# Pair of arm prostheses for loss of both arms at the shoulder

**Who and why**
- For an adult with no arms from the shoulder down, who now needs a helper to eat, carry and work at a table.
- Our limb-fitting clinic builds, fits and repairs its own devices. We need 10 pairs a year.

**Given by the wearer**
- Trunk from a scan: about 415 mm across the shoulders, 230 mm deep.
- Usable movements: chin, shrug, chest muscles, and spreading the shoulder blades by 65 mm.

**Targets**
- Each arm lifts and carries 1 kg, and reaches at least 550 mm from the shoulder.
- Elbows bend to at least 120°; a powered elbow does so within 2 s.
- Arms swing freely in walking, and hold from hanging to overhead in steps of 15° or less.
- At least one hand takes 80 mm objects, grips with 100 N and closes within 1 s.
- Each hand opens fully at any elbow angle.
- Whole pair: 5.5 kg at most, and 650 mm wide with the arms hanging.

**Power**
- 11.1 V, 40 W rated.
- 200 elbow lifts and 400 grips on a charge.
- With flat batteries, one arm still bends, turns and grips. Nothing held may drop, and a gripped object can be freed with a 15 N push.

**Environment and standards**
- Daily wear, with sweat and household dust.
- No hard edge or fastener against the skin. ISO 22523 applies.
- One arm takes hand tools with the 1/2-20 UNF thread.

**Cost and making**
- Aim: €12,000 a pair for parts and outside work, and €2,000 for all dedicated tooling.
- We are a small prosthetics workshop with two technicians.
- Our suppliers can't make a rigid plastic piece longer than 330 mm.

The designer's answer:

## What 1 kg does to a long arm
On the left I set 260 mm from the shoulder's axle for sideways lift to the elbow, 250 to the wrist face and 46 to the hand's bending axis. The load sits 130 beyond that. With the arm straight out, 1 kg gives 9.81 × 0.686 = 6.7 N m at the shoulder, and the arm's own weight adds an estimated 7. At a level elbow the load gives 9.81 × 0.426 = 4.2 N m, and forearm, wrist and hand about 2.4 more. So the shoulder must hold 14 N m and the elbow must lift 6.6.

## Why the two arms differ
Two electric arms would be simplest to explain. By estimate, an electric elbow, wrist and gripper weigh 1.69 kg, against 0.83 kg for their cord-worked counterparts. A second electric set would raise the pair from 4.8 to about 5.7 kg, over the limit, and would leave the wearer helpless with a flat battery. Two cord-worked arms fail too: one arm already uses all the movement of the back.

So the right arm is worked by a cord and ends in a split hook. The left is electric and ends in a two-jaw gripper.

## Hanging them on a trunk
Two open frames hug the shoulders and are strapped together. The strap behind is elastic, because the frames must spread to pull the cord. Laminating over plaster would take hours of handwork from two technicians, and moulds would eat the tooling budget. The frames are therefore sintered in PA12 from the scan, with 4 mm walls. A whole frame is about 350 mm high, over the 330 limit, so its rib band is printed apart and bonded on with a 9 mm half lap. Soft edging covers the liners' rims, and gel cushions carry the weight.

## Shoulders that swing, then lock
A friction joint strong enough for 14 N m wouldn't swing in walking, and a motor for it would need twice the elbow's torque. I use a ball-bearing joint with a lock. A 7075 rotor carries 36 hardened pins, which gives 10° steps over -60 to 180°. Six plungers wedge between them at 19 mm radius: 14 / (6 × 0.019) = 123 N each, if they share evenly. Their 12° flanks turn that into 123 × tan 12° = 26 N that pushes each one out; that friction and the spring hold this has to be worked out and tested.

A pad above each shoulder, pressed by a shrug, starts a small self-locking actuator. It only pushes the lock open; a spring shuts it, so plungers that land on pins drop in as the arm moves on. A stray shrug could drop a raised arm, so the lock boards open only at two shrugs within a second; one shrug shuts the lock. Whether daily movement ever makes such a pair is to be tested.

Sideways lift is set by pushing the arm, against the friction of a clamped bronze bush. I estimate 3.2 N m for each kN in its M5 screw, so the loaded left arm needs 4.3 kN. Two conical washers keep that force as the bush wears. As 4.3 kN only balances the load, the screw is set to 1.5 × 4.3 = 6.5 kN, which presses each washer to a height of 1.23 mm. The joint then holds 21 N m, and to set it the wearer must push at the elbow with 21 / 0.26 = 80 N while the arm hangs, and with up to (21 + 7) / 0.26 = 108 N to raise the empty arm level. Bush and push are to be tested at that.

## An electric elbow that can't fall
A worm drive holds by itself, but at 40% efficiency a 0.1 N m motor through 100:1 gives only 4 N m. A strain wave gear at about 70% gives 0.1 × 100 × 0.7 = 7 N m, against the 6.6 needed. A no-back roller clutch on the motor shaft then does the holding without current. At 120°/s the 135° bend takes 1.1 s, and the motor turns at 2,000 rpm. A 40 × 52 × 7 bearing carries the output side and a small one the far ear.

The left wrist motor gives 1.2 N m. With the hand bent 45°, load and gripper need about 1.05. A ball ratchet slips at about 2.6 N m and protects the gears.

## One cord for three joints
The right elbow takes about 66 mm of cord, wrist rotation 32 and the hook 42: 140 in all. A direct pull of 65 mm wouldn't even bend the elbow fully, so a pulley on the back doubles it to 130. Locks choose which joint moves. One chin paddle works the elbow lock, which alternates at each nudge; the other works the wrist lock. The elbow's hardened sector has 11 notches from 10 to 135°. The wrist turns 270° in steps of 22.5° and bends to 0, 30 or 50°.

The hook's bands pinch with about 25 N, 91 mm from the pivot, and on the shut hook's thumb the cord has a lever of about 29 mm. The hook thus opens from 25 × 91 / 29 = 78 N. This also limits what the cord can lift while the hook pinches. The pulley makes it 156 N at the back, before friction; if the wearer can't pull that, the bands must be weaker.

## A hand both quick and strong
The left gripper's M5 screw moves a nut 16 mm, and two levers turn that into 95 mm of opening. A single 140:1 gear would hold well but take 12 s to close; 7:1 would close fast with a twentieth of the torque. I buy a two-speed gear motor that shifts when the jaws meet the work. Free, it runs at 2,000 rpm: over 26 mm/s at the nut, or 0.6 s.

In low gear the nut gives 950 N. The jaws then hold 166 N when shut and 137 N at the weakest opening, before pin friction. The screw can't be driven back, so the grip stays without power.

To let go, a lever turns a roller cam that lies 5° past centre and slides motor and screw forward together. It needs 950 × (2 sin 5° + 0.1 × 2.5) = 400 N mm, or about 9 N at the lever's 43 mm. A hand wheel, pressed into mesh, turns the screw by hand.

## Leads and cords that cross joints
The left harness runs through the shoulder's 15 mm bore and lies in an S in the upper arm, which feeds the raised shoulder. At the elbow, harness and motor lead run side by side in rolling loops and are tied down in the forearm. A slip ring feeds the gripper. On the right, the cord runs in lined housings along the limbs and bare across the elbow, where it passes a sheave that lifts the forearm. With the arm straight, it would pass 12 mm from the elbow's axis and rub on the case of the bought spring that helps to lift the forearm, which has a radius of 17. A polished steel ring, glued round that case, carries the cord in a smooth groove.

## Made for ten pairs
Sockets, limb shells and covers are sintered PA12. Round metal pieces are turned, most plates are cut by laser, and blocks such as the elbows' frame and housing are milled. The shoulders' rotors, the powered elbow's output and the gripper's plates are 7075; the shoulder locks' pins and plungers are hardened steel. The hook's curved fingers are cast by lost wax, the one place where I accept simple dies. Reduction gears, motors, bearings, clutch, actuators, battery and electrodes are bought.

## Building and mending
Each yoke is pinned to its axle on the bench, before the joint is screwed to its socket from inside. Elbows are built complete. The left one joins its collar with two clamp bands, the right one is held in its shell by five screws. Two screws free the battery cover. Both batteries charge in place through magnetic sockets, which need no fingers.

## Check against the brief
**Load:** that the left arm lifts 1 kg isn't shown, as the 0.4 N m to spare at the elbow rests on estimates. Its torque has to be measured, and a stronger motor fitted if it falls short; whether the hand's friction joint holds it is to be tested. The right carries it with the elbow locked, best hung in the hook's bend. Pinched in the hook, the cord lifts only an estimated third to half of it: missed. A forearm clamp must hold the hook's cord whenever the elbow is unlocked, until the cord is slack; its grip on the cord and its link to the elbow's lock have to be worked out. To raise 1 kg by 0.64 m the back, moving 33 mm, must then pull 9.81 × 0.64 / 0.033 = 190 N on average for the load alone; whether the wearer can has to be measured first.

**Movement:** reach is met, with about 630 mm right and 690 left for 550. Elbow bend is met at 135° for 120° on both sides, in 1.1 s on the left. Unlocked, the shoulders swing on ball bearings; they lock in steps of 10° for 15°: met, once their hold is shown.

**Hands:** the gripper meets its targets of 80 mm, 100 N and 1 s with 95 mm, 137 N and 0.6 s. It opens fully at any elbow angle. The hook doesn't: with elbow fully bent and palm up, 32 of its 42 mm of cord remain, about four fifths of its opening, and a wrist bent to 50° takes about 13 more. Missed. The cord must pass through the middle of the wrist, which is then turned by pushing the hook against something: 130 − 66 − 13 = 51 mm remain, and whether the straps' stretch leaves the hook its 42 is to be tested. A hollow stem and the cord's way into it from behind have to be worked out.

**Size and mass:** width is met at about 580 of 650 mm. Mass is estimated at 4.8 kg, to be weighed.

**Power:** the main supply is 11.1 V; the right shoulder's lock has a small 7.4 V cell of its own, to which the clinic has yet to agree. Elbow and grip draw 30 + 8.6 = 39 W; the wrist adds 4.3 and the left shoulder's lock 2.8, which makes 46 W and would miss the 40. The controller therefore keeps elbow, grip and wrist to 36 W together by slowing the elbow. Of the elbow's 30 W, 21 go into motion; with 7 W less it runs at 14 / 21 of its speed and bends in 1.7 s, so 2 s is met, and 40 W too if all else draws under 40 − 36 − 2.8 = 1.2 W; if not, the 36 W must come down. The day's lifts and grips take about 3 of 12.2 Wh; idle draw is to be tested.

**Flat battery:** the right elbow, wrist and hook still work, though both shoulder locks stay as they were. The left elbow and grip hold; whether the left wrist's gears do is to be tested, and a brake added if not. Release at 9 of 15 N is met on paper.

**Standards:** the 1/2-20 thread is met. Beyond the liners the frames' rims are bare, so they need edging too before no hard edge meets the skin. Skin comfort, sweat, dust and ISO 22523 are to be tested.

**Cost:** not costed, so neither €12,000 a pair nor €2,000 for tooling is shown; quotes, also for the hook's dies, and the hours for ten pairs a year are still needed. Printed shells, which need no moulds, serve it.

**Weak spots still open:** the elbow has no slip clutch, so a fall loads its gear; that load has to be worked out, and a clutch added if the gear can't bear it. The gripper has dust covers only and must stay dry, or get seals. Friction joints have to be pushed against something to set them. Whether the clinic can take these last two has to be asked.

**Worst weak spot:** the ring at the right elbow catches the cord only while the forearm is turned out or in by up to about 30°. Turned further, a straight arm can still lead the cord over the ring's edge or the shells. That can't stay, as a frayed cord could drop a lifted load: missed, and a path that suits the whole turn has to be worked out.

**Open points:** the model that follows doesn't have the hook clamp, the turned arm's cord path, the cord through the wrist or the frames' edging yet.
- Holding up release: hook clamp, cord path on the turned arm, cord through the wrist, the frames' edging, the left elbow's torque and fall load, the shoulder locks' hold, the back's pull, costs, the clinic's answers, and the tests of double shrug and shoulder friction.
- Before delivery: the other tests named above.

design.py (build123d, millimetres) builds the pieces and their assembly, and ends with product, the parts list, where each made piece names the folder of its shop programs. Part 1 of 9:

FILE: design.py
"""Paired shoulder-level arm prostheses: two frame sockets, a cable-worked arm with a split hook, and an electric arm with a work gripper."""

import functools
import math

from build123d import *


# ---- Skeleton. "Right" and "left" are the wearer's; side is -1 for the right and +1 for the left.
RIGHT, LEFT = -1, 1
SHOULDER_Z = 306.6  # shoulder axes above the lowest strap
SHOULDER_X = 220  # socket's shoulder face from the middle
TOE_IN = {RIGHT: 18, LEFT: 8}  # each shoulder face is turned forward by this much
CLOCKED = {RIGHT: -3, LEFT: 0}  # and its joint is turned on the face
AXLE_UP, AXLE_OUT = 10, 27  # abduction axle from the middle of the shoulder face
UPPER_ARM = {RIGHT: 240, LEFT: 260}  # abduction axle to elbow axis
ELBOW_FORWARD = {RIGHT: 0, LEFT: 3}  # elbow axis ahead of the upper arm's axis
FOREARM = {RIGHT: 227, LEFT: 250}  # elbow axis to wrist face
WRIST_BACKWARD = {RIGHT: 0, LEFT: 13}  # the wrist's axis passes behind the elbow's
WRIST_TO_FLEXION = {RIGHT: 15, LEFT: 46}

FLEXION = {RIGHT: 0, LEFT: 10}
ABDUCTION = {RIGHT: 11, LEFT: 1}
ARM_TURN = {RIGHT: 0.5, LEFT: 12.5}
ELBOW_BEND = {RIGHT: 85, LEFT: 79.5}
WRIST_TURN = {RIGHT: 2, LEFT: -6}
WRIST_BEND = {RIGHT: 0, LEFT: -8}

# ---- Standard threads and heads. Screws in metal go in with thread lock; those that set a friction have a nylon patch
PITCH = {2: 0.4, 2.5: 0.45, 3: 0.5, 4: 0.7, 5: 0.8, 6: 1, 8: 1.25}
CLEARANCE = {2: 2.4, 2.5: 2.9, 3: 3.4, 4: 4.5, 5: 5.5}
CAP_HEAD = {2: (3.8, 2, 1.5), 2.5: (4.5, 2.5, 2), 3: (5.5, 3, 2.5), 4: (7, 4, 3), 5: (8.5, 5, 4)}  # ISO 4762: across, high, key
BUTTON_HEAD = {3: (5.7, 1.65, 2), 4: (7.6, 2.2, 2.5), 5: (9.5, 2.75, 3)}  # ISO 7380
SUNK_HEAD = {3: (6.72, 2), 4: (8.96, 2.5), 5: (11.2, 3)}  # ISO 10642: across, key
TAPPING_HEAD = {2.2: (4.2, 1.8), 2.9: (5.5, 2.4)}
TAPPING_PILOT = {2.2: 1.7, 2.9: 2.3}
DRILL_POINT = 0.3  # a 118 degree point, per diameter
BREAK = 0.3  # edge break and lead-in
PRESS = 0.01  # on the diameter of a shaft that carries torque
SEAT = 0.006  # a bearing's shaft is k5 and its housing N7, and a lock pin m6: so much tight
TIGHT = 0.02  # a hardened pin's hole is reamed so much under
BOND = 0.04  # on the diameter of a seat that takes retaining compound
GLUE = 0.1  # on the diameter of a glued hole
PRINT_PLAY = 0.2  # a side, round what goes into a printed piece

# Half the wearer's trunk, as a fan of sections: outline (x, z), root (x, z), depth to the front, depth to the back, fullness. Depths
TORSO = {
    LEFT: [(151, -340, -30, -340, 146, 90, 2.5), (152, -250, -30, -268, 144, 92, 2.5), (165, -180, -30, -212, 142, 98, 2.6), (169, -124, -30, -178, 140, 103, 2.6),
           (187, -68, -30, -154, 138, 105, 2.4), (217, -20, -32, -138, 136, 105, 2.2), (214, 26, -35, -126, 134, 105, 2.2), (170, 41, -42, -116, 133, 105, 2.3),
           (122, 53, -50, -109, 132, 105, 2.3), (84, 74, -60, -104, 132, 105, 2.2), (10, 108, -80, -99, 132, 105, 2.2)],
    RIGHT: [(158, -340, -30, -340, 146, 90, 2.5), (156, -255, -30, -268, 144, 92, 2.5), (172, -190, -30, -216, 142, 98, 2.6), (194, -110, -30, -176, 140, 103, 2.5),
            (201, -62, -30, -154, 138, 105, 2.4), (213, -15, -32, -138, 136, 105, 2.3), (208, 35, -35, -126, 134, 105, 2.3), (170, 55, -42, -116, 133, 105, 2.3),
            (122, 58, -50, -109, 132, 105, 2.3), (80, 68, -60, -104, 132, 105, 2.2), (10, 98, -80, -99, 132, 105, 2.2)]}
SOCKET_WALL = 4
SHOULDER_FACE_D = 62
TRIM = {  # the frame's edge, from the neck down the breastbone and out under the ribs
    LEFT: [(100, 92), (89, 68), (75, 47), (54, 25), (33, 9), (21, -16), (22, -55), (26, -110), (26, -170), (26, -208), (39, -231), (70, -245), (108, -251), (130, -264), (148, -281), (175, -286)],
    RIGHT: [(-72, 90), (-63, 60), (-50, 29), (-34, 8), (-20, -32), (-8, -89), (-5, -137), (-13, -175), (-27, -205), (-39, -235), (-61, -258), (-97, -269), (-132, -273), (-185, -283)]}
BACK_GAP, BACK_NECK = 36, (95, 80, -60)  # each frame's edge from the spine; it flares to this x at the top, from the last height on
BACK_HEM = {RIGHT: [(-50, -290), (120, -225)], LEFT: [(45, -290), (120, -222)]}  # its lower edge rises behind, as (y, z)
BACK_SKIRT = [(32, -220), (100, -284, 40), (200, -284), (200, -220)]  # the left rib band runs lower behind, all round the chest strap's pad
SEAM_Z, SEAM_LAP = {RIGHT: -104, LEFT: -93}, 9  # a whole frame overfills the printer: its rib band is printed apart and bonded on by a half lap
IN_PRINTER = {RIGHT: Rot(0, 9, -8), LEFT: Rot(0, -15, 10)}  # each socket is drawn as it leans in the printer's room
WINDOW = {  # over the breast; the right one runs round the side
    RIGHT: [(-240, -122), (-100, -53, 24), (-81, -100, 150), (-75, -181, 14), (-240, -222)],
    LEFT: [(82, -112, 12), (76, -172, 24), (126, -207, 40), (240, -196), (240, -114)]}
WINDOW_END = {RIGHT: (40, -210, -42, 25), LEFT: (-34, -210, -111, 14)}  # from the side: y, foot, top, corner
ELECTRODE_WINDOW = [(84, 6, 16), (80, -58, 18), (122, -92, 24), (156, -66, 20), (155, 6, 18)]
COVER_EDGE = [(105, 45), (78, 38), (58, 23), (50, 4), (60, -16), (74, -32), (71, -58), (67, -82), (90, -105), (121, -118), (145, -109), (163, -80), (167, -49), (164, -7), (160, 26), (138, 37)]
COVER_FROM, COVER_TO = 0.5, 2.7  # its faces above the frame; its rim is square to them
COVER_STUDS, STUD_BOSS_D, STUD_FOOT, STUD_TOP = [(105, 18), (88, -86)], 13, 0.9, 2.9
INSERT_D, INSERT_L = {3: 4, 4: 5}, 4  # heat-set, by thread
LINER_GAP, LINER_WALL = 0.5, 2
LINER_EDGE = {RIGHT: [(-95, 110), (-70, 20, 60), (-50, -45, 20), (-125, -52, 40), (-172, -70, 15), (-176, 110)],
              LEFT: [(112, 110), (92, 42, 60), (64, 0, 30), (63, -105, 25), (120, -142, 40), (150, -128, 20), (174, -60, 60), (178, 110)]}
# Each liner is trimmed square to its wall, and a soft round edging covers the rim
EDGING_LEG, EDGING_NOSE, EDGING_SKIN, EDGING_BACK, EDGING_PLAY, RIM_STEP = 4, 2.5, 1.5, 0.4, 0.03, 7
LINER_RIVET_X, LINER_RIVET_GRIP, RIVET_D, RIVET_HOLE, BOSS_D = {RIGHT: -160, LEFT: 164}, 7, 4, 4.2, 11
CUSHION, CUSHION_AT = (56, 94, 5), (141, -8)  # each socket hangs on a gel cushion, in whose hole the liner's rivet lies 2.7 deep
ELECTRODE, ELECTRODE_SUNK = (27, 18, 7), 8.4  # its contact face lies this far under the frame's skin
ELECTRODE_SITES = [(104, -8), (104, -44), (137, -52)]  # elbow, open, close
FORCE_PAD_D, FORCE_PAD_T, FORCE_PAD_SUNK, MODE_PAD_SUNK = 18, 1.5, 4.8, 7.6
FORCE_PAD_X, MODE_PAD_AT = 188, (125, -45)  # 5 clear above each shoulder's free tip, where no load bears, and behind the left one
PAD_DEPTH = 30  # pads are filled down to the frame
LEAD_HOLE_D, MODE_LEAD_AT = 6, (0, 12)
# The leads lie in silicone in grooves in the frames' inner faces, behind the liners
THIN_GROOVE, DEEP_GROOVE, TRUNK_MIDDLE = (3, 1.4), (4, 2.6), (60, -8, -60)  # wide, deep; the grooves' walls point to this place
HARNESS_START, SUPPLY_START, MODE_LEAD_END, GROOVE_TOP_X, HARNESS_ENTRY = (150, -18), (150, -8), (135, 0), 140, (-24, -9, -13)
JUNCTION, JUNCTION_SEAT = (20, 9, 3.8), (135, -32, -4)  # the electrodes' leads plug in here, under the cover

# ---- Lock boards and their covers
LOCK_BOARD, LOCK_BOARD_T, LOCK_SCREWS_AT, LOCK_BOARD_UP = (38, 20), 1.6, 15.5, 2
LOCK_POST_D, LOCK_HOLE, LOCK_LEAD_AT = 5, 2.4, (0, -13)
LOCK_PLUGS = [(-9, -6.7), (-2.8, -6.7), (5, -6.7)]  # supply, shoulder pad, actuator
LOCK_COVER, LOCK_COVER_R, LOCK_COVER_H, COVER_WALL = (52, 34), 8, 10, 1.5
FAN_COVER = [(-22, 17, 4), (27, 15, 3), (33, -8, 3), (14, -16, 2), (15, -24, 3), (-9, -42, 4), (-29, -20, 40)]
LOCK_SEAT = {RIGHT: (-137, -20, 3, -20), LEFT: (185, -6, 3, 90)}  # x, z, lift, spin
LOCK_CELL, CELL_PAD_T, LOCK_CELL_SEAT, CELL_SOCKET_AT = (24, 18, 7), 1.5, (-110, -35, 2.5, 0), (19, -8.5)  # on the right frame's back
LEAD_GUARD, LEAD_GUARD_SEAT = (38, 10, 3), (-173, -8, 2.5, 73)

# ---- Chin controls: x runs out along the lever
CHIN_SEATS = [(-105, 12, 4, 60, 32), (-84, -18, 7, 60, 10)]  # x, z, lift, spin, tilted back; elbow lock, wrist lock
CHIN_BODY, CHIN_FLOOR, CHIN_LID_T = (33, 27, 10), 4.8, 1.5
CHIN_PIVOT_X, CHIN_PIN_D, CHIN_EYE, CHIN_SWING = 6, 4, 17, 14
CHIN_LEVER_T, CHIN_LEVER_W, CHIN_LEVER_TAIL_W, CHIN_LEVER_L, CHIN_LEVER_Z = 3, 9, 5, 44, 4.9
CHIN_SCREWS = [(-2, 10), (12, -10)]
CHIN_CABLE_Z, CHIN_SPACER = 6.4, (8, 4.2, 2)
BOWDEN_D, FERRULE_D, FERRULE_L = 2.6, 4, 4  # a lock cable's housing, and the ferrule at each end of it
CHIN_ADJUSTER, CHIN_ADJUSTER_IN = (5, 8), 5.5  # thread, length; screwed in. It takes up the cable's slack, and the paddle has stroke to spare
PADDLE, PADDLE_R, PADDLE_AT, PADDLE_SCREWS = (34, 33, 9), 10, 39, (32, 44)
# The elbow's control alternates: one nudge unlocks and the next one locks. A link on its lever runs round a heart-shaped track in the lid
ALTERNATOR_EYE, ALTERNATOR_SWING, ALTERNATOR_LATCHED, ALTERNATOR_LID_T, ALTERNATOR_WALL = 13.5, 24.5, 16.3, 3, 1.2
HEART_LINK_AT, HEART_LINK_L, HEART_LINK_T, HEART_PIN_D, HEART_PEG_D, HEART_DEEP, HEART_SEAL = (-17.5, -2), 8, 2, 2, 1.5, 2.1, (2, 1)  # the O-ring keeps the link as the track has set it
HEART_AT, HEART_REST, HEART_HEADINGS = (-10, 1.7), 75, (57, 101)  # the track's middle in the lid; the link's heading on the lever at rest, and the least and most on its way round
# The island's tip leads the peg into the outer lane, the wall turns it in over the notch, and the notch holds it. At the next nudge the wall's cusp sends it past the inner horn, and home
HEART_ISLAND = [(0.8, 2.4, 0.1), (-2.1, 0, 0.5), (-2.3, -1.3, 0.1), (0.4, 1, 0.85), (0.8, -0.8, 0.1), (1.5, 1.5, 0.5)]
HEART_WALL = [(0.6, 5.6, 0.85), (-4.3, 0.8, 1.5), (-4.2, -2.2, 1.5), (-0.2, -4.8, 0.85), (-0.6, -2.1), (3.3, -5.3, 0.85), (4.1, 0.7, 1.5)]

# ---- Straps, tabs and the harness pulley
STRAP_W, STRAP_T = 45, 1.5
CHEST_STRAP_PLAN = [(-17, -143), (76, -143, 150), (150, -100, 90), (183, -18, 60), (136, 59)]  # its inner face, from above
CHEST_STRAP_DROP = [(0, -178), (30, -183), (60, -190), (120, -212), (185, -252), (250, -281), (355, -244)]  # length from the loop, height of its middle
CHEST_STRAP_LEAN, CHEST_STRAP_FLAT, STRAP_END = 13, 40, 14
HEM_L, HEM_SLOPE, HEM_R, HEM_GAP = 30, 30, 3, 0.05
WIRE_D, LOOP_L, LOOP_W, LOOP_R = 3, 52, 9, 3.5  # on the wire's middle
TAB_L, TAB_W, TAB_T, TAB_END_R = 22, 42, 3, 9
CROSS_STRAP_FOOT, CROSS_STRAP_LEAN = (12, -180), 14.5
CROSS_STRAP_RUN, CROSS_STRAP_BEND, CROSS_STRAP_R, CROSS_STRAP_TOP = 90, 15, 200, 68  # straight, bend, radius, on to the rivet
CROSS_STRAP_PAST = 9
FRONT_RIVET_GRIP, SIDE_RIVET_GRIP = {RIGHT: 12, LEFT: 10}, 8  # every strap rivet's inner head is sunk in the frame's wall
SIDE_PAD = (16, 36, 12)  # across its top and its foot, deep: the chest strap comes down on the rib band, and a wide washer clamps it to this low cone
BACK_Y, BACK_RIVET_X, BACK_RIVET_GRIP = 105, 56, 8
WAIST_STRAP_Z, WAIST_STRAP_W, WAIST_STRAP_Y = -205, 38, 99  # elastic webbing, so that the left frame can draw the cord
CONTROL_STRAP_Z, CONTROL_STRAP_W, CONTROL_STRAP_T, CONTROL_STRAP_END, CONTROL_SCREWS = -140, 25, 3, 8, (-26, 26)
STRAP_WASHER, HANGER_RIVETS = (12, 4.3, 1), [(-13, 0), (0, 0)]  # wide washers clamp the heavy webbing at all four holes
HANGER_T, HANGER_W, HANGER_L, KEEPER_X = 4, 14, 28, 14.6  # a pin keeps the slack cord in its groove
SHEAVE_D, SHEAVE_W, SHEAVE_GROOVE, SHEAVE_PIN, SHEAVE_PLAY = 24, 5.8, 2, 5, 0.1
RETAINER_L, RETAINER_D, RETAINER_BORE, RETAINER_FOOT, RETAINER_SCREW = 14, 7, 2.7, 2.5, 7.5
FERRULE_SEAT = (FERRULE_D + 0.1, FERRULE_L)  # the ferrule of a PTFE-lined housing, or the stop crimped on the cord's end, bears on its floor
RETAINER_SCREWS = [(-3.5, RETAINER_SCREW), (3.5, RETAINER_SCREW)]
RETAINER_SEATS = [(-132, 6.5, 3, -30, False), (-125, -129, 2, 0, True), (-125, -151, 2, 180, True)]  # x, z, lift, spin, on the back

# ---- Locking shoulder joint: z out from the socket's face
WIRE_BORE = 15
MOUNT_RING_D, MOUNT_RING_BORE, MOUNT_RING_T, MOUNT_PCD = 54, 28, 4, 45
STATOR_D, STATOR_PITCH, BACK_PLATE_T = 60, 0.75, 3  # the cap screws on by M60 x 0.75
CAM_ROOM, STATOR_FLOOR, BEARING_SEAT = 5.2, 8.3, 11.5  # heights
SHOULDER_BEARING = (45, 55, 6)
STATOR_STEP_D, STATOR_BOSS_D, CAM_SPIGOT_D = 52.6, 34, 17
CAP_D, CAP_BORE, CAP_FROM, CAP_TOP = 63, 46, 11.5, 19
ROTOR_FLANGE, ROTOR_FLANGE_D, ROTOR_TAB_D, ROTOR_RECESS_D, ROTOR_RECESS, ROTOR_FACE = 8.7, 47.6, 52, 41.4, 11.7, 19
LOCK_PINS, LOCK_PIN_D, LOCK_PIN_L, LOCK_PIN_R, LOCK_PIN_Z = 36, 2, 6, 19, 8.7  # one flat ram presses all the pins in, until it meets the rotor's flange
FLEXION_RANGE, STOP_PIN_R, STOP_PIN_D = (-60, 180), 25.5, 3
PLUNGERS, PLUNGER_W, PLUNGER_T, PLUNGER_STROKE, PLUNGER_PLAY = 6, 4, 3, 2, 0.05
PLUNGER_TAIL, PLUNGER_NECK, PLUNGER_TIP, PLUNGER_WEDGE, DRIVE_PIN_R = 10, 16.8, 19, 12, 13  # radii as locked; half the wedge's angle. Beyond the wedge it ends in a point
CAM_D, CAM_T, CAM_ARM_W, CAM_SLOT_W = 33, 2, 8, 2.2
ACTUATOR_Y, ACTUATOR_STROKE, ACTUATOR_ROD_D, ACTUATOR_PIN_D = -35, 12, 6, 3  # it holds both ends by itself; two shrugs within a second send it to open, and one sends it back
ACTUATOR_FROM, ACTUATOR_TO, ACTUATOR_LOW, ACTUATOR_HIGH, ACTUATOR_T = 26, 56, -40, -19, 15  # forward of the joint
ACTUATOR_SCREWS, ACTUATOR_LEAD = [(32, -24), (51, -24)], (41.5, -24)
# The rod only pushes the puller open; the spring locks, and drops the plungers into the next gap if they land on the pins
PULLER_NOSE, PULLER_TAIL, PULLER_BORE, PULLER_FLOOR, PULLER_SPRING, PULLER_SPRING_WIRE = 9.5, -23, 4.7, 2, (4.5, 38), 0.5
PULLER_PILOT = (3, ACTUATOR_STROKE + 2)  # it slides in the rod's hollow end, which steadies the puller's nose
BARREL_FROM, BARREL_TO, BARREL_HIGH, BARREL_SCREWS = -39, -11.5, -23.5, [(-34.5, -27.5), (-26, -27.5)]
# The abduction clamp holds 3.2 N m for each kN of its M5 screw: 4.3 kN carry the straight left arm with its payload, and the screw is set to 6.5. Two conical washers, rim to rim, keep that force as the bush wears
LUG_W, LUG_R, FRICTION_SCREW_Y, LUG_SLIT = 16, 9, 19, 1
FRICTION_SCREW, FRICTION_HOLE, FRICTION_THREAD_L, FRICTION_SPRING = (5, 18), 5.3, 7.1, (11, 5.3, 1.2, 1.23)  # DIN 6796, as fitted
AXLE_D, AXLE_PIN_D, AXLE_PIN_L, BUSH_D, BUSH_SLIT = 10, 3, 14, 12, 1.5
YOKE_W, YOKE_EAR_R, YOKE_L, YOKE_FACES, YOKE_FORK, YOKE_PLAY, YOKE_LEAN = 30, 7.5, 49, (-1, 5), 15, 0.1, 30
YOKE_NOTCH, YOKE_HEEL = (12, 22), (5, 2.5)  # wide and deep, for the friction screw's head; the stop's lever and radius
YOKE_SCREWS = [(x, -y) for x in (-8, 8) for y in (26, 34, 42)]
ARM_PLATE_W, ARM_PLATE_T, ARM_PLATE_FROM, ARM_PLATE_KNEE, ARM_PLATE_R, ARM_PLATE_TO = 25, 6, 22, 54, 18, 135
ABDUCTION_RANGE = {RIGHT: (-8, 92), LEFT: (-6, 92)}

# ---- Upper-arm shells: x down from the abduction axle, y outward. Rows: x, inner side, outer side, back, front, fullness
SHELL_ROWS = {LEFT: [(62, 13, 30, -19, 19, 3), (72, -1, 30.5, -24, 24, 2.6), (88, -18, 31, -28, 28, 2.3), (112, -30, 31, -31, 31, 2.1), (150, -30.5, 31.5, -31.5, 31.5, 2), (190, -31.5, 32, -32, 32, 2), (208, -32, 32, -32, 32, 2)],
              RIGHT: [(60, 13, 30, -19, 19, 3), (72, -1, 30.5, -24, 24, 2.6), (88, -18, 31, -28, 28, 2.3), (108, -32, 31, -31, 31, 2.1), (150, -30.5, 31, -31, 31, 2), (185, -31, 31, -31, 31, 2), (203, -31, 31, -31, 31, 2)]}
SHELL_WALL, SHELL_TOP_WALL = 2.5, 5
COLLAR_D, COLLAR_L = {LEFT: 58, RIGHT: 56}, 14
SHELL_ENTRY = {LEFT: (8, 0, 12), RIGHT: (4, 9, 5)}  # y, z and diameter of the cable hole in the bevel
SLACK_AT, SLACK_HALF, SLACK_BOW = 154, 54, (22, 20)  # the harness lies in an S in the left shell, from which the raised arm draws 22
ARM_RETAINER_X, ARM_RETAINER_ROLL, ARM_RETAINER_UP = 128, 15, 32.5

# ---- Left turntable: heights down the upper arm, from the abduction axle
TABLE_D, TABLE_NECK_D, TABLE_PILOT_D, TABLE_BORE, TABLE_FACE, TABLE_T = 53.4, 49.6, 30, 14, 221.5, 4
TABLE_FLANK, BAND_GROOVE_D = 20, 54  # the band's V wedges both rims together, and its floor stays clear
TURN_RANGE, TURN_STOP_R, TURN_STOP_D = (-90, 90), 20, 4
CABLE_BUSH = (12, TABLE_BORE, 13, 20, 1)  # bore, across, long, flange across and thick
BAND_D, BAND_W, BAND_GAP, BAND_SCREW_R, BAND_SEAT = 67, 15, 1, 30.3, 5.5
TABLE_SCREWS = [(x, y) for x in (-10, 10) for y in (-18.5, 18.5)]

# ---- Powered elbow: z outward along its axis, x down the limb
POWERED_RANGE = (0, 135)
HOUSING_R, HOUSING_TOP, HOUSING_FRONT, HOUSING_IN, HOUSING_OUT, HEEL_R = 28.5, -30, -22, -25.5, 28.5, 6
CHANNEL_W, CHANNEL_DEEP = 8, 3.5
SPLINE_D, SPLINE_W, SPLINE_PCD, SPLINE_PITCH_D, SPLINE_SEAT, SPLINE_RATIO = 50, 6, 44, 35.56, 5.5, 100  # strain wave set, size 14
CUP_L, CUP_BOSS_D, CUP_BOSS_T, CUP_BORE, CUP_PCD, CUP_ROOM_D, CUP_WASHER_T = 18.5, 23, 3, 11, 17, 37.6, 1.5
WAVE_HUB_D, WAVE_HUB_L = 14.6, 10
CUP_PIN_R, CUP_PIN_D, CUP_PIN_L = 9, 3, 6  # two dowels carry the flexspline's torque
OUTPUT_BEARING, OUTPUT_BEARING_AT, HUB_SKIRT_BORE, HUB_SPIGOT_D, HUB_PCD = (40, 52, 7), 18.5, 37, 12, 27
NOSE_BEARING, TAIL_BEARING, EAR_BEARING = (4, 9, 4), (5, 10, 3), (15, 21, 4)
# The motor's shaft slides into both its bearings, with retaining compound. The tail bearing is pressed into the carrier; the nose bearing floats in the hub, where a wave spring preloads both with 12 N
NOSE_SPRING, NOSE_PLAY, NOSE_RACE, JOURNAL_PLAY, CARRIER_FLANGE = (8.8, 7.2, 0.5), 0.012, 0.3, 0.02, (52, 2)
MOTOR_D, MOTOR_STACK, MOTOR_GAP_D, MOTOR_BORE, MOTOR_COIL, MOTOR_AT, MOTOR_SHAFT_D = 40, 8, 25.5, 17, 3.6, -8.5, 6
CARRIER_FRONT, CARRIER_FLOOR, CARRIER_COIL_D, CARRIER_BOSS_D, CARRIER_SCREW_Z, CARRIER_SCREW_ANGLES = -4.2, -23.7, 38.4, 23.5, -20.5, (90, -20)
MOTOR_LEAD_R, MOTOR_LEAD_SLOT, HARNESS_LANE_R = 14.8, (112, 168, 4.4), 18  # the leads ramp out through a slot (from, to, wide) and lie side by side round the axis
CLUTCH, CLUTCH_PIN_R, CLUTCH_PIN_D, CLUTCH_LUG, SHAFT_FLAT = (6, 20, 5), 5.8, 2, (3, 2.5), 2.6  # its lug, wide and high; a flat from the shaft's axis
CLUTCH_PLAY = 0.04  # its D bore slides onto the shaft by hand as the carrier goes in, and the flat carries the torque
MAGNET_RING, READER, READER_X = (22, 17, 2), (8, 10, 2.4), 15.5
PLATE_IN, PLATE_T, PLATE_D, PLATE_END, PLATE_END_D = 29, 4, 37, (42, 6), 20
STOP_ROD_AT, STOP_ROD_D, SHELL_SCREWS = (30.5, 10.6), 6, [(-14.5, 0), (22, 2), (45, 6)]  # the rod meets the housing half a degree past each end of the range

# ---- Left forearm: x from the elbow, y outward, z its front
FOREARM_ROWS = {LEFT: [(0, -33.5, 33.5, -23.5, 17, 3.2), (52, -33, 33, -32, 11, 3.2), (90, -30.5, 30.5, -35, 10.5, 3), (130, -27.5, 27.5, -36, 10, 2.6), (180, -24.5, 24.5, -36, 9.5, 2.1),
                       (220, -23, 23, -35.5, 9.5, 2), (250, -22.5, 22.5, -35.5, 9.5, 2)],
                RIGHT: [(16, -31.5, 31.5, -27, 19, 3), (62, -31.5, 31.5, -31, 19, 2.9), (110, -29.5, 29.5, -32, 20, 2.3), (170, -26.5, 26.5, -29, 23, 2), (205, -25.2, 25.2, -25.5, 25, 2), (223, -25, 25, -25, 25, 2)]}
FOREARM_WALL, SWING_PLAY, SCOOP_FLOOR, SCOOP_END = 2, 0.8, -2, 47
EAR_MARGIN, EAR_IN, EAR_OUT, EAR_ROUND = 6, 29.3, 35.5, 4
HATCH, HATCH_R, HATCH_POST_D, HATCH_SCREWS = (154, 22, -4.5), 8, 7, [(66, 4.5, 8), (149, 3.5, 7)]  # its end, half width, foot; screws: x, the post's top, the head's seat
HATCH_LIP, HATCH_LIP_GAP = 1.4, 20  # a lip hangs from the cover's rim, and parts at the front post
PACK, PACK_AT = (72, 33, 18), (107.5, 0, -12.5)  # 12.2 Wh in 43 cm3
BOARD, BOARD_T, BOARD_AT, BOARD_HOLE = (70, 40), 1.6, (81, 0, -22.5), 2.4
# The two leads from the elbow make a rolling loop across the forearm, which takes up the 42 that their way changes by, and are tied under the scoop's floor
CLEAT_AT, CLEAT, TIE = (40, -5, -4.5), (6.4, 2.5), (2.5, 1, 3.2)  # the bridge between the tie's slots: wide, thick; the tie: wide, thick, over the leads
SERVICE_LOOP_R, SERVICE_LOOP_Y, HATCH_FROM = 9.2, 5, 44
BOARD_SCREWS = [(x, y) for x in (-31.5, 31.5) for y in (-16.5, 16.5)]
BOARD_PLUGS = {"harness": (-31.2, -6.8), "elbow": (-32.2, 2.4), "angle": (-20, -16.2), "hall": (0, 16.2), "pack": (30.3, -7.2), "switch": (24.6, -16.2), "wrist": (32.6, 0.6), "grip": (32.6, 8)}
SWITCH_X, SWITCH_Y, SWITCH_RIM, SWITCH_CUT, SWITCH_DEEP, SWITCH_PANEL, SWITCH_TILT = 154.5, -25.7, (21, 15, 2), (19.2, 13), 11.5, 1.5, 11
CHARGE_AT, CHARGE_SOCKET = (180, -23.6), (10, 8, 5)  # a magnetic socket needs no fingers: rim, body, depth

# ---- Wrist rotator: z along the forearm
ROTATOR_D, CUP_MOUTH, CUP_NECK_D, CUP_INSIDE_D, CUP_FLOOR, CUP_END = 40, 14, 29, 24.5, -27, -30
NOSE_D, NOSE_L, NOSE_RIM_D, NOSE_RIM_T, ROTATOR_BEARING = 36, 12, 45, 1.2, (17, 26, 5)
WRIST_SCREW_Z, WRIST_SCREW_ANGLES = -7, (30, 150, 270)
WRIST_MOTOR, WRIST_MOTOR_PCD, WRIST_MOTOR_BOSS, WRIST_SHAFT = (22, 60), 17, (12, 2), (6, 12, 5, 8)  # shaft: across, long, at the flat, flat's length
SLIP_RING, SLIP_RING_AT, SPINDLE_SET_Z = (12, 24.4, 6), -21, -23.2
CIRCLIP_GROOVE, CIRCLIP_T = 16.2, 1  # DIN 471, 17
COUPLING_D, COUPLING_FROM, COUPLING_TO, PLUG_D, PLUG_L, COUPLING_SET_ANGLES, PLUG_GROOVE = 48, 1.5, 11.5, 22, 8, (180, 270), (18.4, 4.1)
RATCHET_R, RATCHET_STEPS, RATCHET_BALLS, RATCHET_HOLE = 17.5, 12, 4, 4  # it slips at 2.6 N m, which saves the gears and lets the gripper be turned by hand
BALL_PLUNGER = (6, 7, 5, 1)  # across, long, ball, stroke
COAX_D, COAX_L, COAX_PIN = 8, 5, 3
LEAD_BUSH = (4.5, 3, 3)  # it keeps a lead from chafing: across, bore, long

# ---- Work gripper: x forward from the flexion axis
FLEX_RANGE, FLEX_STOP_R, FLEX_STOP_D, FRICTION_D, FRICTION_BORE, FRICTION_T = (-45, 45), 20, 3, 31, 22, 0.5
PIVOT_D, PIVOT_FLATS, PIVOT_FLANGE, PIVOT_SPRING, TONGUE_T = 8, 6.4, (12, 1.5), (12.5, 6.2, 0.7, 0.8), 3.5  # the screw under the tongue sets the friction
CHASSIS_IN, CHASSIS_T, CHASSIS_R = 14.5, 3, 28
CHASSIS_NOSE, GRIP_COVER_WALL, GRIP_COVER_TOP, GRIP_SKIRT_END = [(50, 28, 8), (73, 12, 14)], 2.2, 23, 30
GRIP_COVER_SCREWS = [(20, 22), (67, 0)]
# A flat motor, 14 long, of 6 mN m and 14000 rpm, and 21 of planetary stages: 7 to 1 running free, 140 to 1 once the jaws meet the work
GRIP_MOTOR, GRIP_MOTOR_FACE, GRIP_FLANGE, GRIP_MOTOR_BOSS, GRIP_SHAFT = (22, 35), 11, (28, 22, 2), (12, 0.7), (6, 7, 5, 6.3)  # its D shaft drives a D bore in the lead screw
GRIP_MOTOR_SCREWS = [(x, y) for x in (-11.5, 11.5) for y in (-8.5, 8.5)]
CARRIAGE_BACK, CARRIAGE_TOP, CARRIAGE_NOSE, CARRIAGE_PLAY, MOTOR_WALL_T, MOTOR_ROOM, PINION_ROOM = -12, 11.4, (28, 13), 0.05, 4.7, 32.4, 29.6
CARRIAGE_FORK, GUIDE_PIN_D, GUIDE_PINS = (7, -26), 4, [(-7, -23.5), (-7, 23.5), (26, 21.3)]
CARRIAGE_FINGER = 27.6  # it reaches round the front guide pin, which so takes the side load of the cam's offset both ways
MODULE, PINION_TEETH, CROWN_TEETH, BACKLASH, PINION_FROM, PINION_TO, PINION_HUB_D = 1.25, 20, 31, 0.1, 16.2, 22, 10  # the crown meets 2.5 of its face, and 2.3 when released
CROWN_IN, CROWN_OUT, CROWN_TIP, CROWN_ROOT = 18.5, 21.1, 11.7, 14.1  # heights as pressed in
THRUST_BEARING, THRUST_WALL_T, THRUST_WASHER, SCREW_BUSH_D = (5, 15, 4), 5, (18, 10.2, 0.5), 8
LEAD_D, LEAD_END = 5, 53
NUT, NUT_CORE, NUT_PIN_Y, NUT_PIN_D, NUT_SHUT, NUT_TRAVEL, NUT_OVERRUN = (9, 21.6, 10), 8, 8, 3, 37, 16, 1.2
JAW_PIVOT, JAW_REACH, LINK_OFFSET = (45, 23), (55, -4), (17, -11)  # lever and link make a parallelogram
POST_D, KNUCKLE_PIN_D, LINK_PIN_D, LEVER_T, LINK_T, JAW_PLAY = 6, 4, 3, 4, 3, 0.03
POST_SPIGOT, POST_PLAY, POST_MOUTH = (4.5, 1.3), 0.02, 3.6  # each end stands in a reamed hole, which takes the shear; the screws only hold the plates on
LEVER_HUB_D, LEVER_EYE_D, LEVER_ARM_W, LEVER_ARM_L, LINK_W, LINK_EYE_D = 14, 8.4, 9, 18.3, 5.6, 9.6
JAW_ROWS = [(31, 5, 35.3, -14, 14, 5), (60, 5, 35.8, -14, 14, 4.5), (85, 4, 32.5, -13.5, 13.5, 4), (110, 3, 26, -11.5, 11.5, 3.5)]
JAW_PLAN = [(33.6, 11.7, 11.2), (53, 11.7, 6), (58, 18.2, 2), (68, 18.2, 30), (88, 13.5, 40), (107.5, 11.5, 7), (107.5, 36.5, 12), (33.6, 36.5, 12)]
FINGER_T, FINGER_PAD_T, FINGER_PAD_FROM, FINGER_SLOT_ENDS, FINGER_SLOT_FLOOR = 14, 1.5, 122.5, (105, 119.2), 12.5
FINGER_PLAN = [(93.5, 25.3, 6), (93.5, 14, 5), (113, 4.5, 6), (119, 4.5, 2.1), (122, 1.55, 1), (137, 1.55), (137, 6, 3), (129, 7.5, 8), (121, 17, 14), (104, 25.3, 10)]
FINGER_TIP = [(129, 7, 11), (136.5, -4, 12), (135.5, -15, 2.5), (129.5, -15, 2.5), (128, -7, 3)]
# A wave spring holds the hand wheel out of mesh, so it stands still while the motor runs; pressed in, its crown turns the lead screw
WHEEL_X, WHEEL_PUSH, WHEEL_STEP_D, WHEEL_SPRING = 1, 2.4, 44.2, (48, 44.6, 3)
WHEEL_BEZEL = (48, 1.2)  # across, high: a raised ring on the cover guards the wheel's rim
WHEEL_D, WHEEL_TOP, WHEEL_FLANGE_D, WHEEL_FLANGE_T, WHEEL_JOURNAL_D, WHEEL_DIMPLES, DIMPLE_AT, DIMPLE_R, DIMPLE_DEEP = 42, 24.5, 48, 1.2, 42.4, 5, 14, 9, 2.2
# The release needs no power: its cam lets motor, screw and nut run forward together, which opens the jaws by 22. Shut, the cam lies past its dead centre
RELEASE_R, RELEASE_FROM, RELEASE_TO, RELEASE_W, RELEASE_T, RELEASE_SWING = 31, -46, 42, 11, 5.5, 150
RELEASE_SHAFT_D, RELEASE_JOURNAL_D, RELEASE_FLATS, RELEASE_ARM, RELEASE_PEG, RELEASE_SEAL = 6, 5, 3.5, (8, 2.5), (3, 1.8), (5, 1.5)
# The cam is a roller on needles, on an eccentric whose journals run in PTFE-lined bushes: 10 N at the lever's tip open it at full grip
RELEASE_CAM_D, RELEASE_CAM_W, RELEASE_THROW, RELEASE_PAST, RELEASE_NEEDLES, RELEASE_WEB, RELEASE_COLLAR = 12, 7, 2, 5, (9, 7), (11.4, 1), (10.5, 1)
RELEASE_BUSH, RELEASE_FOOT_BUSH, RELEASE_PLAY = (7, RELEASE_JOURNAL_D, 5), (4.5, 3, 3), 0.04  # across, bore, long

# ---- Right turntable
BASE_D, BASE_FROM, BASE_TO, STUD_D, STUD_PITCH, STUD_TOP_AT, STUD_BORE = 62, -33.5, -27.5, 16, 1, -54, 8
WASHER_D, WASHER_BORE, WASHER_T, COLLAR_FLOOR_T = 60, 46, 1, 3.5
TABLE_SPRING, TABLE_NUT = (31.5, 16.3, 1.25, 1.9), (24, 8)
RIGHT_COLLAR_WALL, COLLAR_SCREW_Z, COLLAR_SCREW_ANGLES = 3.5, -44, range(36, 360, 72)  # the elbow comes off here, to set the nut
CABLE_ANCHOR_D, CABLE_ANCHOR_FLATS, CABLE_ANCHOR_NECK_D, CABLE_ANCHOR_TOP = 22, 19, 9, -71.5
BASE_SCREWS = [(x, y) for x in (-9.3, 9.3) for y in (-10.5, 10.5)]

# ---- Locking elbow: z inward along its axis, x down the limb
LOCKING_RANGE, NOTCHES, NOTCH_W, NOTCH_R = (10, 135), 11, 2.1, 17.6
SECTOR_D, SECTOR_T, SECTOR_STOP_R, SECTOR_PIN_D, SECTOR_PIN_L, SECTOR_PIN_ANGLE = 40, 8, 14, 4, 30, 163
FRAME_HALF, FRAME_FOOT_HALF, FRAME_CHEEK, FRAME_BRIDGE, FRAME_NOSE_D = 15, 20.5, 14.2, -20.5, 10
ELBOW_AXLE_D, AXLE_FLATS, STRAP_FIT = 10, 7, 0.02  # the side straps are broached to the flats with so much play a side
ELBOW_BUSH = (ELBOW_AXLE_D, 12, 10, 18, 1)  # bore, across, long, flange across and thick
BAR_T, BAR_W, BAR_TIP, BAR_SHOULDER, BAR_TAIL_W, BAR_END, BAR_STROKE = 2, 7, -17.3, -30, 3.5, -59, 5.6
BAR_SPRING, BAR_SPRING_WIRE = (6.5, 16), 0.7  # across, fitted
ELBOW_CAP_R, ELBOW_CAP_HALF, ELBOW_CAP_WALL, CAP_SCREW_X = 26, 26, 2, -23.8
STRAP_IN, SIDE_STRAP_T, SIDE_STRAP_L, SIDE_STRAP_D, SIDE_STRAP_SCREWS = 26.5, 3, 58, (20, 11), (40.5, 47.5, 57)
ASSIST_D, ASSIST_FROM, ASSIST_TO, ASSIST_ARBOR_D, ASSIST_ARM_T = 34, -32, -45, 14, 3
CORD_GUIDE_FROM, CORD_GUIDE_TO, CORD_GUIDE_D, CORD_GUIDE_RIM_D, CORD_GUIDE_LIP = -32.4, -41.4, 36, 41, 1.5  # its groove carries the straight arm's cord over the assist's case
FOREARM_RETAINER_X, FOREARM_RETAINER_ROLL, FOREARM_RETAINER_SPIN = 168, 42, 18  # rolled from the front outward, and turned toward the cord's way into the wrist
LIFT_SHEAVE_D, LIFT_SHEAVE_AT, LIFT_BRACKET_T, LIFT_SEAT, LIFT_KEEPER_ANGLE = 18, (45, 14), 4, (56, 63), 235
FOREARM_ENTRY, FOREARM_ENTRY_WAY = (84, 29, 3), (1, -0.4, -0.1)
FOREARM_SLOT_ENDS, FOREARM_SLOT_W = (-6, 5), 5  # the wrist lock's cable slants in through a slot that is square to the wall
STRAP_SHEATH, CHEEK_TOP, CHEEK_END = 1.3, 11.5, 30  # the least wall round each strap's pocket; the cheeks beside the elbow end in a flat
RIM_RELIEF = (27, 34)  # from, to: a notch inside each cheek clears the turntable's rim in the last lock

# ---- Wrist rotation unit: z along the forearm
WRIST_D, WRIST_SPIGOT_D, WRIST_BACK, WRIST_BEARING, WRIST_BEARING_TOP, WRIST_BEARING_SPAN = 50, 44, -26, (10, 19, 5), -6, 11
WRIST_UNIT_SCREW_Z, WRIST_UNIT_SCREW_ANGLES = -14, (60, 180, 300)
CLIP_GROOVE, CLIP_T, CLIP_D = 8, 1, 16  # DIN 6799, 8
STEM_PLAY = 0.01  # the stem is g6: it slides through both bearings by hand, and its neck and a clip keep it there
# The return spring lies behind the housing: its tang stands in a slit across the stem, its eye on a headed stud. It gives 130 N mm palm-down and 230 palm-up
SPIRAL_W, SPIRAL_T, SPIRAL_TURNS, SPIRAL_R, SPIRAL_END, SPIRAL_ARBOR_D, SPIRAL_SLIT, SPIRAL_STUD = 8, 0.4, 8, 11.5, -30, 9.8, 0.5, (3, 16)
# The cord winds on a thin drum round the stem's neck, so the whole turn takes only 32 of it; with the wrist locked, the drum runs as a sheave
CORD_DRUM, CORD_NECK_D = (12, 11, 6), 10.95  # across, bore, long
# The cord comes in through the housing's rim and leaves through the dome; each way is (angle on the drum, height there, rise)
CORD_D, CORD_ROOM_D, CORD_FLOOR, CORD_WAY_D, CORD_IN, CORD_OUT, CORD_SEAT = 1.6, 21, -4.8, 2.4, (355, -3.3, 0), (113, -1, 28), 18
CORD_BOW = (12, 125)  # the housing's bend into the rim: its radius, and its turn about the way in
INDEX_HOLES, INDEX_R, INDEX_D, INDEX_DEEP, INDEX_STROKE, INDEX_COLLAR_D, INDEX_TAIL_D = 16, 16.5, 3, 3, 3, 5, 2.4
INDEX_SPRING, INDEX_SPRING_WIRE, ADJUSTER_L, ADJUSTER_IN = (4.5, 12), 0.5, 14, 5
ROTATION_RANGE, ROTATION_STOP_R = (-180, 90), 19.8  # the spring winds the cord on, and the cord unwinds it up to palm-up

# ---- Wrist flexion unit: x forward from its axis, z up
DOME_D, DOME_FOOT, DOME_CENTRE, DOME_TOP, DOME_SLOT, DOME_SLOT_FLOOR = 44, 0.3, 11, 30, 16.2, 5.5
WRIST_STOPS, WRIST_PIN_D, WRIST_PIN_FROM, WRIST_PIN_L = (0, 30, 50), 6, -18, 30
ROCKER_T, ROCKER_W, ROCKER_FACE, ROCKER_TAIL_R, ROCKER_FAN_R, ROCKER_SIDE = 16, 18, 28, 9.4, 16, 11.8
HOOK_THREAD, HOOK_PITCH, HOOK_THREAD_L = 12.7, 1.27, 8.3  # 1/2-20 UNF
CATCH_T, CATCH_PIVOT, CATCH_FLOOR, CATCH_TOOTH, CATCH_DEEP, CATCH_SWING, CATCH_TOP = 2, (1, 16.5), 12.5, (11.5, 15), 2, 13, (12, 27)
CATCH_RUN_OUT = 1.8  # the tooth swings forward as it lifts, so each notch is this much longer
CATCH_SPRING, CATCH_SPRING_WIRE, CATCH_SPRING_X, CATCH_SPRING_SEAT = (3.6, 5.5), 0.4, -6, 9.2
PUSH_WASHER = (18, 6.4, 1.6)  # it stands over the catch's tooth, where the cord passes clear of its rim with the hook wide open
BAND_Y, BAND_POSTS, WRIST_BAND, BAND_SPACER = -23.5, (-11.8, 20), (2, 2.5), (4.5, 3.2, 13)  # the straightening band's plane, its two posts, its section
CORD_EYE, CORD_EYE_SHANK, CORD_EYE_AT = (7, 4), (4, 3), 21.5  # across and long; along the cord's way. With the catch lifted, the cord bends the wrist by it

# ---- Split hook: x forward from its base, the fingers curve toward +y and open along z
# The stud is fast in the finger, on its shoulder and with permanent thread lock. The hook is screwed in until its thumb lines up, within half a turn either way, and a jam nut locks it there
STUD_SHOULDER, STUD_SHANK, STUD_SHANK_L, HOOK_NUT = 4, 8, 8, (19, 3.2)
HOOK_BASE_D, HOOK_BASE_L, HOOK_PIVOT_X, HOOK_HUB_R, HOOK_HUB_HALF, HOOK_LAP_PLAY = 17, 14, 26, 8, 5.9, 0.1
HOOK_STRAIGHT, HOOK_BEND_R, HOOK_BEND, HOOK_TIP_L = 84, 32, 84, 15
HOOK_ROOT, HOOK_TIP, LINING_T, LINING_FROM = (11, 8), (4.5, 3.2), 1, 58  # a finger's width and height at root and tip
THUMB_R, THUMB_LEAN, THUMB_CANT, THUMB_KNEE, THUMB_W, THUMB_CABLE_D, HOOK_OPEN = 48, 32, 27, 9, (15, 7), 2.5, 61  # it leans forward, and is canted so that the cord clears the catch
HOOK_CLOCKED = 22  # on its stud
HOOK_BANDS_X, HOOK_BAND_W, HOOK_BAND_T = (46.5, 53.5), 7, 1.5  # as stretched on, two side by side in two layers; they pinch with about 25 N


# ======================================================================== modelling helpers
ADD, CUT, KEEP = Mode.ADD, Mode.SUBTRACT, Mode.INTERSECT


def facing(origin, way, x=None):
    """A plane at origin that looks along way."""
    return Plane(origin, z_dir=way) if x is None else Plane(origin, x_dir=x, z_dir=way)


def level(z, up=1):
    """The plane at height z; looking down, its y is reversed."""
    return Plane((0, 0, z), x_dir=(1, 0, 0), z_dir=(0, 0, up))


def polar(r, angle):
    return r * math.cos(math.radians(angle)), r * math.sin(math.radians(angle))


def circle_of(r, count, first=0):
    return [polar(r, first + 360 * k / count) for k in range(count)]


def both(corners):
    """An outline that is symmetric about x, from its half at +y."""
    return [*corners, *((c[0], -c[1], *c[2:]) for c in reversed(corners) if c[1])]


def path(corners, closed=True):
    """Edges through corners (x, y); a third number rounds that corner, a negative one chamfers it."""
    points, stops = [Vector(c[0], c[1]) for c in corners], []
    for k, (c, p) in enumerate(zip(corners, points)):
        size = c[2] if len(c) > 2 else 0
        if not size:
            stops.append((p, None, p))
            continue
        back, on = (points[k - 1] - p).normalized(), (points[(k + 1) % len(points)] - p).normalized()
        half = math.acos(back.dot(on)) / 2
        leg = size / math.tan(half) if size > 0 else -size
        stops.append((p + back * leg, p + (back + on).normalized() * (size / math.sin(half) - size) if size > 0 else None, p + on * leg))
    edges = []
    for k, (a, mid, b) in enumerate(stops):
        if (a - b).length > 1e-6:
            edges.append(Edge.make_three_point_arc(a, mid, b) if mid is not None else Edge.make_line(a, b))
        to = stops[(k + 1) % len(stops)][0]
        if (closed or k < len(stops) - 1) and (to - b).length > 1e-6:
            edges.append(Edge.make_line(b, to))
    return edges


def outline(corners):
    face = Face(Wire(path(corners)))
    return face if face.normal_at().Z > 0 else -face


def oblong(x0, x1, y0, y1, r=0):
    return outline([(x0, y0, r), (x1, y0, r), (x1, y1, r), (x0, y1, r)])


def disc(d, x=0, y=0):
    return Face(Wire.make_circle(d / 2, Plane((x, y, 0))))


def slot(a, b, width, far_width=None):
    """Round ends about a and b, joined by their tangents."""
    a, b, ra, rb = Vector(*a), Vector(*b), width / 2, (far_width or width) / 2
    on = (b - a).normalized()
    lean = math.degrees(math.acos((ra - rb) / (b - a).length))
    left, right = on.rotate(Axis.Z, lean), on.rotate(Axis.Z, -lean)
    return Face(Wire([Edge.make_line(a + right * ra, b + right * rb), Edge.make_three_point_arc(b + right * rb, b + on * rb, b + left * rb),
                      Edge.make_line(b + left * rb, a + left * ra), Edge.make_three_point_arc(a + left * ra, a - on * ra, a + right * ra)]))


def arc_slot(r, first, last, width):
    """A round-ended slot on a circle of radius r, between two angles."""
    at, half, mid = lambda radius, angle: Vector(*polar(radius, angle)), width / 2, (first + last) / 2
    return Face(Wire([Edge.make_three_point_arc(at(r + half, first), at(r + half, mid), at(r + half, last)),
                      Edge.make_three_point_arc(at(r + half, last), at(r, last) + at(half, last + 90), at(r - half, last)),
                      Edge.make_three_point_arc(at(r - half, last), at(r - half, mid), at(r - half, first)),
                      Edge.make_three_point_arc(at(r - half, first), at(r, first) + at(half, first - 90), at(r + half, first))]))

def prism(faces, plane, depth, mode=ADD):
    """Extrudes a sketch, or several, from plane."""
    for face in faces if isinstance(faces, list) else [faces]:
        extrude(plane * face, amount=abs(depth), dir=plane.z_dir * math.copysign(1, depth), mode=mode)


def layer(faces, low, high, mode=ADD):
    prism(faces, level(low), high - low, mode)


def lathe_section(profile):
    """The half section of a profile given as (diameter, z) corners."""
    return outline([(c[0] / 2, *c[1:]) for c in profile])


def turned(profile, plane=Plane.XY, mode=ADD):
    """Revolves a profile of (diameter, z) corners about the plane's z."""
    revolve(plane * (Plane.XZ * lathe_section(profile)), Axis(plane.origin, plane.z_dir), mode=mode)


def tube(outer, bore, low, high, edge=0):
    """The profile of a plain ring or pin."""
    inside = -edge if bore else 0
    return [(bore, low, inside), (outer, low, -edge), (outer, high, -edge), (bore, high, inside)]


def holes(plane, spots, profile):
    """Cuts the same hole, given as (diameter, depth) corners from its mouth down, at each spot of a face."""
    shape = [(0, -profile[0][1]), *((d, -depth) for d, depth in profile)] + [(0, -profile[-1][1])] * bool(profile[-1][0])
    one = Solid.revolve(Plane.XZ * lathe_section(shape), 360, Axis.Z)
    add([one.moved(plane.location * Location((x, y, 0))) for x, y in spots], mode=CUT)


def drilled(plane, spots, d, depth, blind=False):
    holes(plane, spots, [(d, 0), (d, depth)] + [(0, depth + DRILL_POINT * d)] * blind)


def tapped(plane, spots, m, depth):
    """Blind threads; the tap drill goes 1.6 pitches further."""
    core, floor = m - PITCH[m], depth + 1.6 * PITCH[m]
    holes(plane, spots, [(m, 0), (m, depth), (core, depth), (core, floor), (0, floor + DRILL_POINT * core)])


def countersunk(plane, spots, m, depth, proud=0):
    """Clearance holes for ISO 10642 heads, flush with the plane; proud: stock that may stand above it."""
    head = SUNK_HEAD[m][0]
    holes(plane, spots, [(head + 2 * proud, -proud), (CLEARANCE[m], (head - CLEARANCE[m]) / 2), (CLEARANCE[m], depth)])


def smooth_rows(rows, count):
    """count rows at even steps, on curves that pass through the given ones and never overshoot them."""
    steps = [math.hypot(b[0] - a[0], max(abs(v - u) for u, v in zip(a[1:5], b[1:5]))) for a, b in zip(rows, rows[1:])]
    rates = [[(v - u) / h for u, v in zip(a, b)] for a, b, h in zip(rows, rows[1:], steps)]
    slopes = [rates[0], *([2 * p * q / (p + q) if p * q > 0 else 0 for p, q in zip(a, b)] for a, b in zip(rates, rates[1:])), rates[-1]]
    out = []
    for i in range(count):
        s, k = i * sum(steps) / (count - 1), 0
        while k < len(steps) - 1 and s > steps[k]:
            s, k = s - steps[k], k + 1
        t, h = s / steps[k], steps[k]
        out.append([(1 + 2 * t) * (1 - t) ** 2 * a + t * (1 - t) ** 2 * h * p + t * t * (3 - 2 * t) * b + t * t * (t - 1) * h * q
                    for a, b, p, q in zip(rows[k], rows[k + 1], slopes[k], slopes[k + 1])])
    return out


def full_round(angle, n):
    """A point of a unit superellipse: n is 2 for a circle, 3 for a full section, 6 for nearly a square."""
    c, s = polar(1, angle)
    r = (abs(c) ** n + abs(s) ** n) ** (-1 / n)
    return r * c, r * s


def sculpted(rows, wall=0, count=16):
    """A smooth solid along x through rows (x, y0, y1, z0, z1, n); with wall, the room inside it, which runs 1 past both ends."""
    rows, wires = smooth_rows(rows, count), []
    for k, (x, y0, y1, z0, z1, n) in enumerate(rows):
        a, b = rows[max(k - 1, 0)], rows[min(k + 1, count - 1)]
        y0, y1, z0, z1 = (v + sign * wall * math.hypot(1, (b[i] - a[i]) / (b[0] - a[0])) for i, (v, sign) in enumerate(zip((y0, y1, z0, z1), (1, -1, 1, -1)), 1))
        x += bool(wall) * ((k == count - 1) - (k == 0))
        points = [Vector(x, (y0 + y1 + u * (y1 - y0)) / 2, (z0 + z1 + v * (z1 - z0)) / 2) for u, v in (full_round(-67.5 + 22.5 * i, n) for i in range(16))]
        wires.append(Wire([Edge.make_spline(points, periodic=True, parameters=list(range(17)))]))
    return Solid.make_loft(wires)


def placed(plane):
    return plane.location


def point(frame, *xyz):
    return list((frame * Pos(*xyz)).position)


def way(frame, *xyz):
    return list((frame * Pos(*xyz)).position - frame.position)


def hinge(name, on, moves, frame, axis=(0, 0, 1), **more):
    return {"name": name, "type": "hinge", "on": on, "moves": moves, "at": point(frame, 0, 0, 0), "axis": way(frame, *axis), **more}


def slide(name, on, moves, frame, axis, **more):
    return {**hinge(name, on, moves, frame, axis, **more), "type": "slide"}


def via(body, frame, xyz, heading):
    """A point on a cable's way."""
    return [body, point(frame, *xyz), way(frame, *Vector(*heading).normalized())]


def thread(male, d, pitch, start, end):
    return {"male": male, "d": d, "pitch": pitch, "from": list(start), "to": list(end)}


ALONG_X = facing((0, 0, 0), (1, 0, 0), (0, 1, 0))  # a turned piece's z laid along x
ALONG_Y = facing((0, 0, 0), (0, 1, 0), (1, 0, 0))  # and along y, which leaves its y along -z
TO_X, TO_Y, UPSIDE_DOWN = placed(ALONG_X), placed(ALONG_Y), Rot(180, 0, 0)


# ======================================================================== standard parts
def key_socket(z, across, depth):
    layer(outline(circle_of(across / math.sqrt(3), 6)), z - depth, z, CUT)


def make_cap_screw(m, length):
    head, high, key = CAP_HEAD[m]
    with BuildPart() as screw:
        turned([(0, -length), (m, -length, -0.12 * m), (m, 0), (head, 0), (head, high, -0.1 * high), (0, high)])
        key_socket(high, key, 0.55 * high)
    return screw.part


def make_button_screw(m, length):
    head, high, key = BUTTON_HEAD[m]
    with BuildPart() as screw:
        turned([(0, -length), (m, -length, -0.12 * m), (m, 0), (head, 0), (head, 0.15 * high), (0.75 * head, 0.8 * high, high), (0.42 * head, high), (0, high)])
        key_socket(high, key, 0.6 * high)
    return screw.part


def make_countersunk_screw(m, length):
    head, key = SUNK_HEAD[m]
    with BuildPart() as screw:
        turned([(0, -length), (m, -length, -0.1 * m), (m, (m - head) / 2), (head, 0), (0, 0)])
        key_socket(0, key, 0.44 * m)
    return screw.part


def make_set_screw(m, length):
    with BuildPart() as screw:
        turned([(0, -length), (m, -length, -0.12 * m), (m, 0), (0, 0)])
        key_socket(0, m / 2, 0.39 * length)
    return screw.part


def make_tapping_screw(d, length):
    head, high = TAPPING_HEAD[d]
    with BuildPart() as screw:
        turned([(0, -length), (0.2 * d, -length), (d, 0.8 * d - length), (d, 0), (head, 0), (head, high, 0.5 * high), (0, high)])
        layer([oblong(-0.45 * d, 0.45 * d, -0.3, 0.3), oblong(-0.3, 0.3, -0.45 * d, 0.45 * d)], 0.45 * high, high, CUT)
    return screw.part


def make_dowel(d, length):
    with BuildPart() as pin:
        turned(tube(d, 0, 0, length, 0.1 * d))
    return pin.part


def make_drive_stud(d, length):
    """ISO 8746; its grooves stand a little over d."""
    with BuildPart() as stud:
        turned([(0, -length), (d + 0.04, -length, -0.15 * d), (d + 0.04, 0), (1.75 * d, 0), (1.75 * d, 0.65 * d, 0.6 * d), (0, 0.65 * d)])
    return stud.part


def make_ring(outer, bore, width, edge=0):
    """A washer, bush, bearing ring or coil spring."""
    with BuildPart() as ring:
        turned(tube(outer, bore, 0, width, edge))
    return ring.part


def make_inner_ring(bore, outer, width, race=0):
    """race: the depth of the balls' groove, where only they keep the outer ring in its place."""
    land = bore + 0.32 * (outer - bore)
    with BuildPart() as ring:
        turned(tube(land, bore, 0, width))
        if race:
            turned(tube(land, land - 2 * race, width / 3, 2 * width / 3), mode=CUT)
    return ring.part


def make_outer_ring(bore, outer, width, race=0):
    """With balls and seals."""
    seal, land = bore + 0.33 * (outer - bore), bore + 0.7 * (outer - bore)
    with BuildPart() as ring:
        turned([(seal, BREAK), (land, BREAK), (land, 0), (outer, 0), (outer, width), (land, width), (land, width - BREAK), (seal, width - BREAK)])
        if race:
            turned(tube(seal, seal - 2 * race, width / 3 + 0.01, 2 * width / 3 - 0.01))
    return ring.part


def make_o_ring(bore, cord):
    with BuildPart() as ring:
        Torus((bore + cord) / 2, cord / 2)
    return ring.part


def seal_seat(bore, cord):
    """Diameter and depth of a counterbore that squeezes an O-ring by a fifth."""
    return bore + 1.6 * cord, 1.3 * cord


def make_disc_spring(outer, bore, thick, high):
    """As fitted: the rim lies on z = 0."""
    with BuildPart() as spring:
        turned([(outer, 0), (outer, thick), (bore + 1, high), (bore, high), (bore, high - thick), (outer - 1, 0)])
    return spring.part
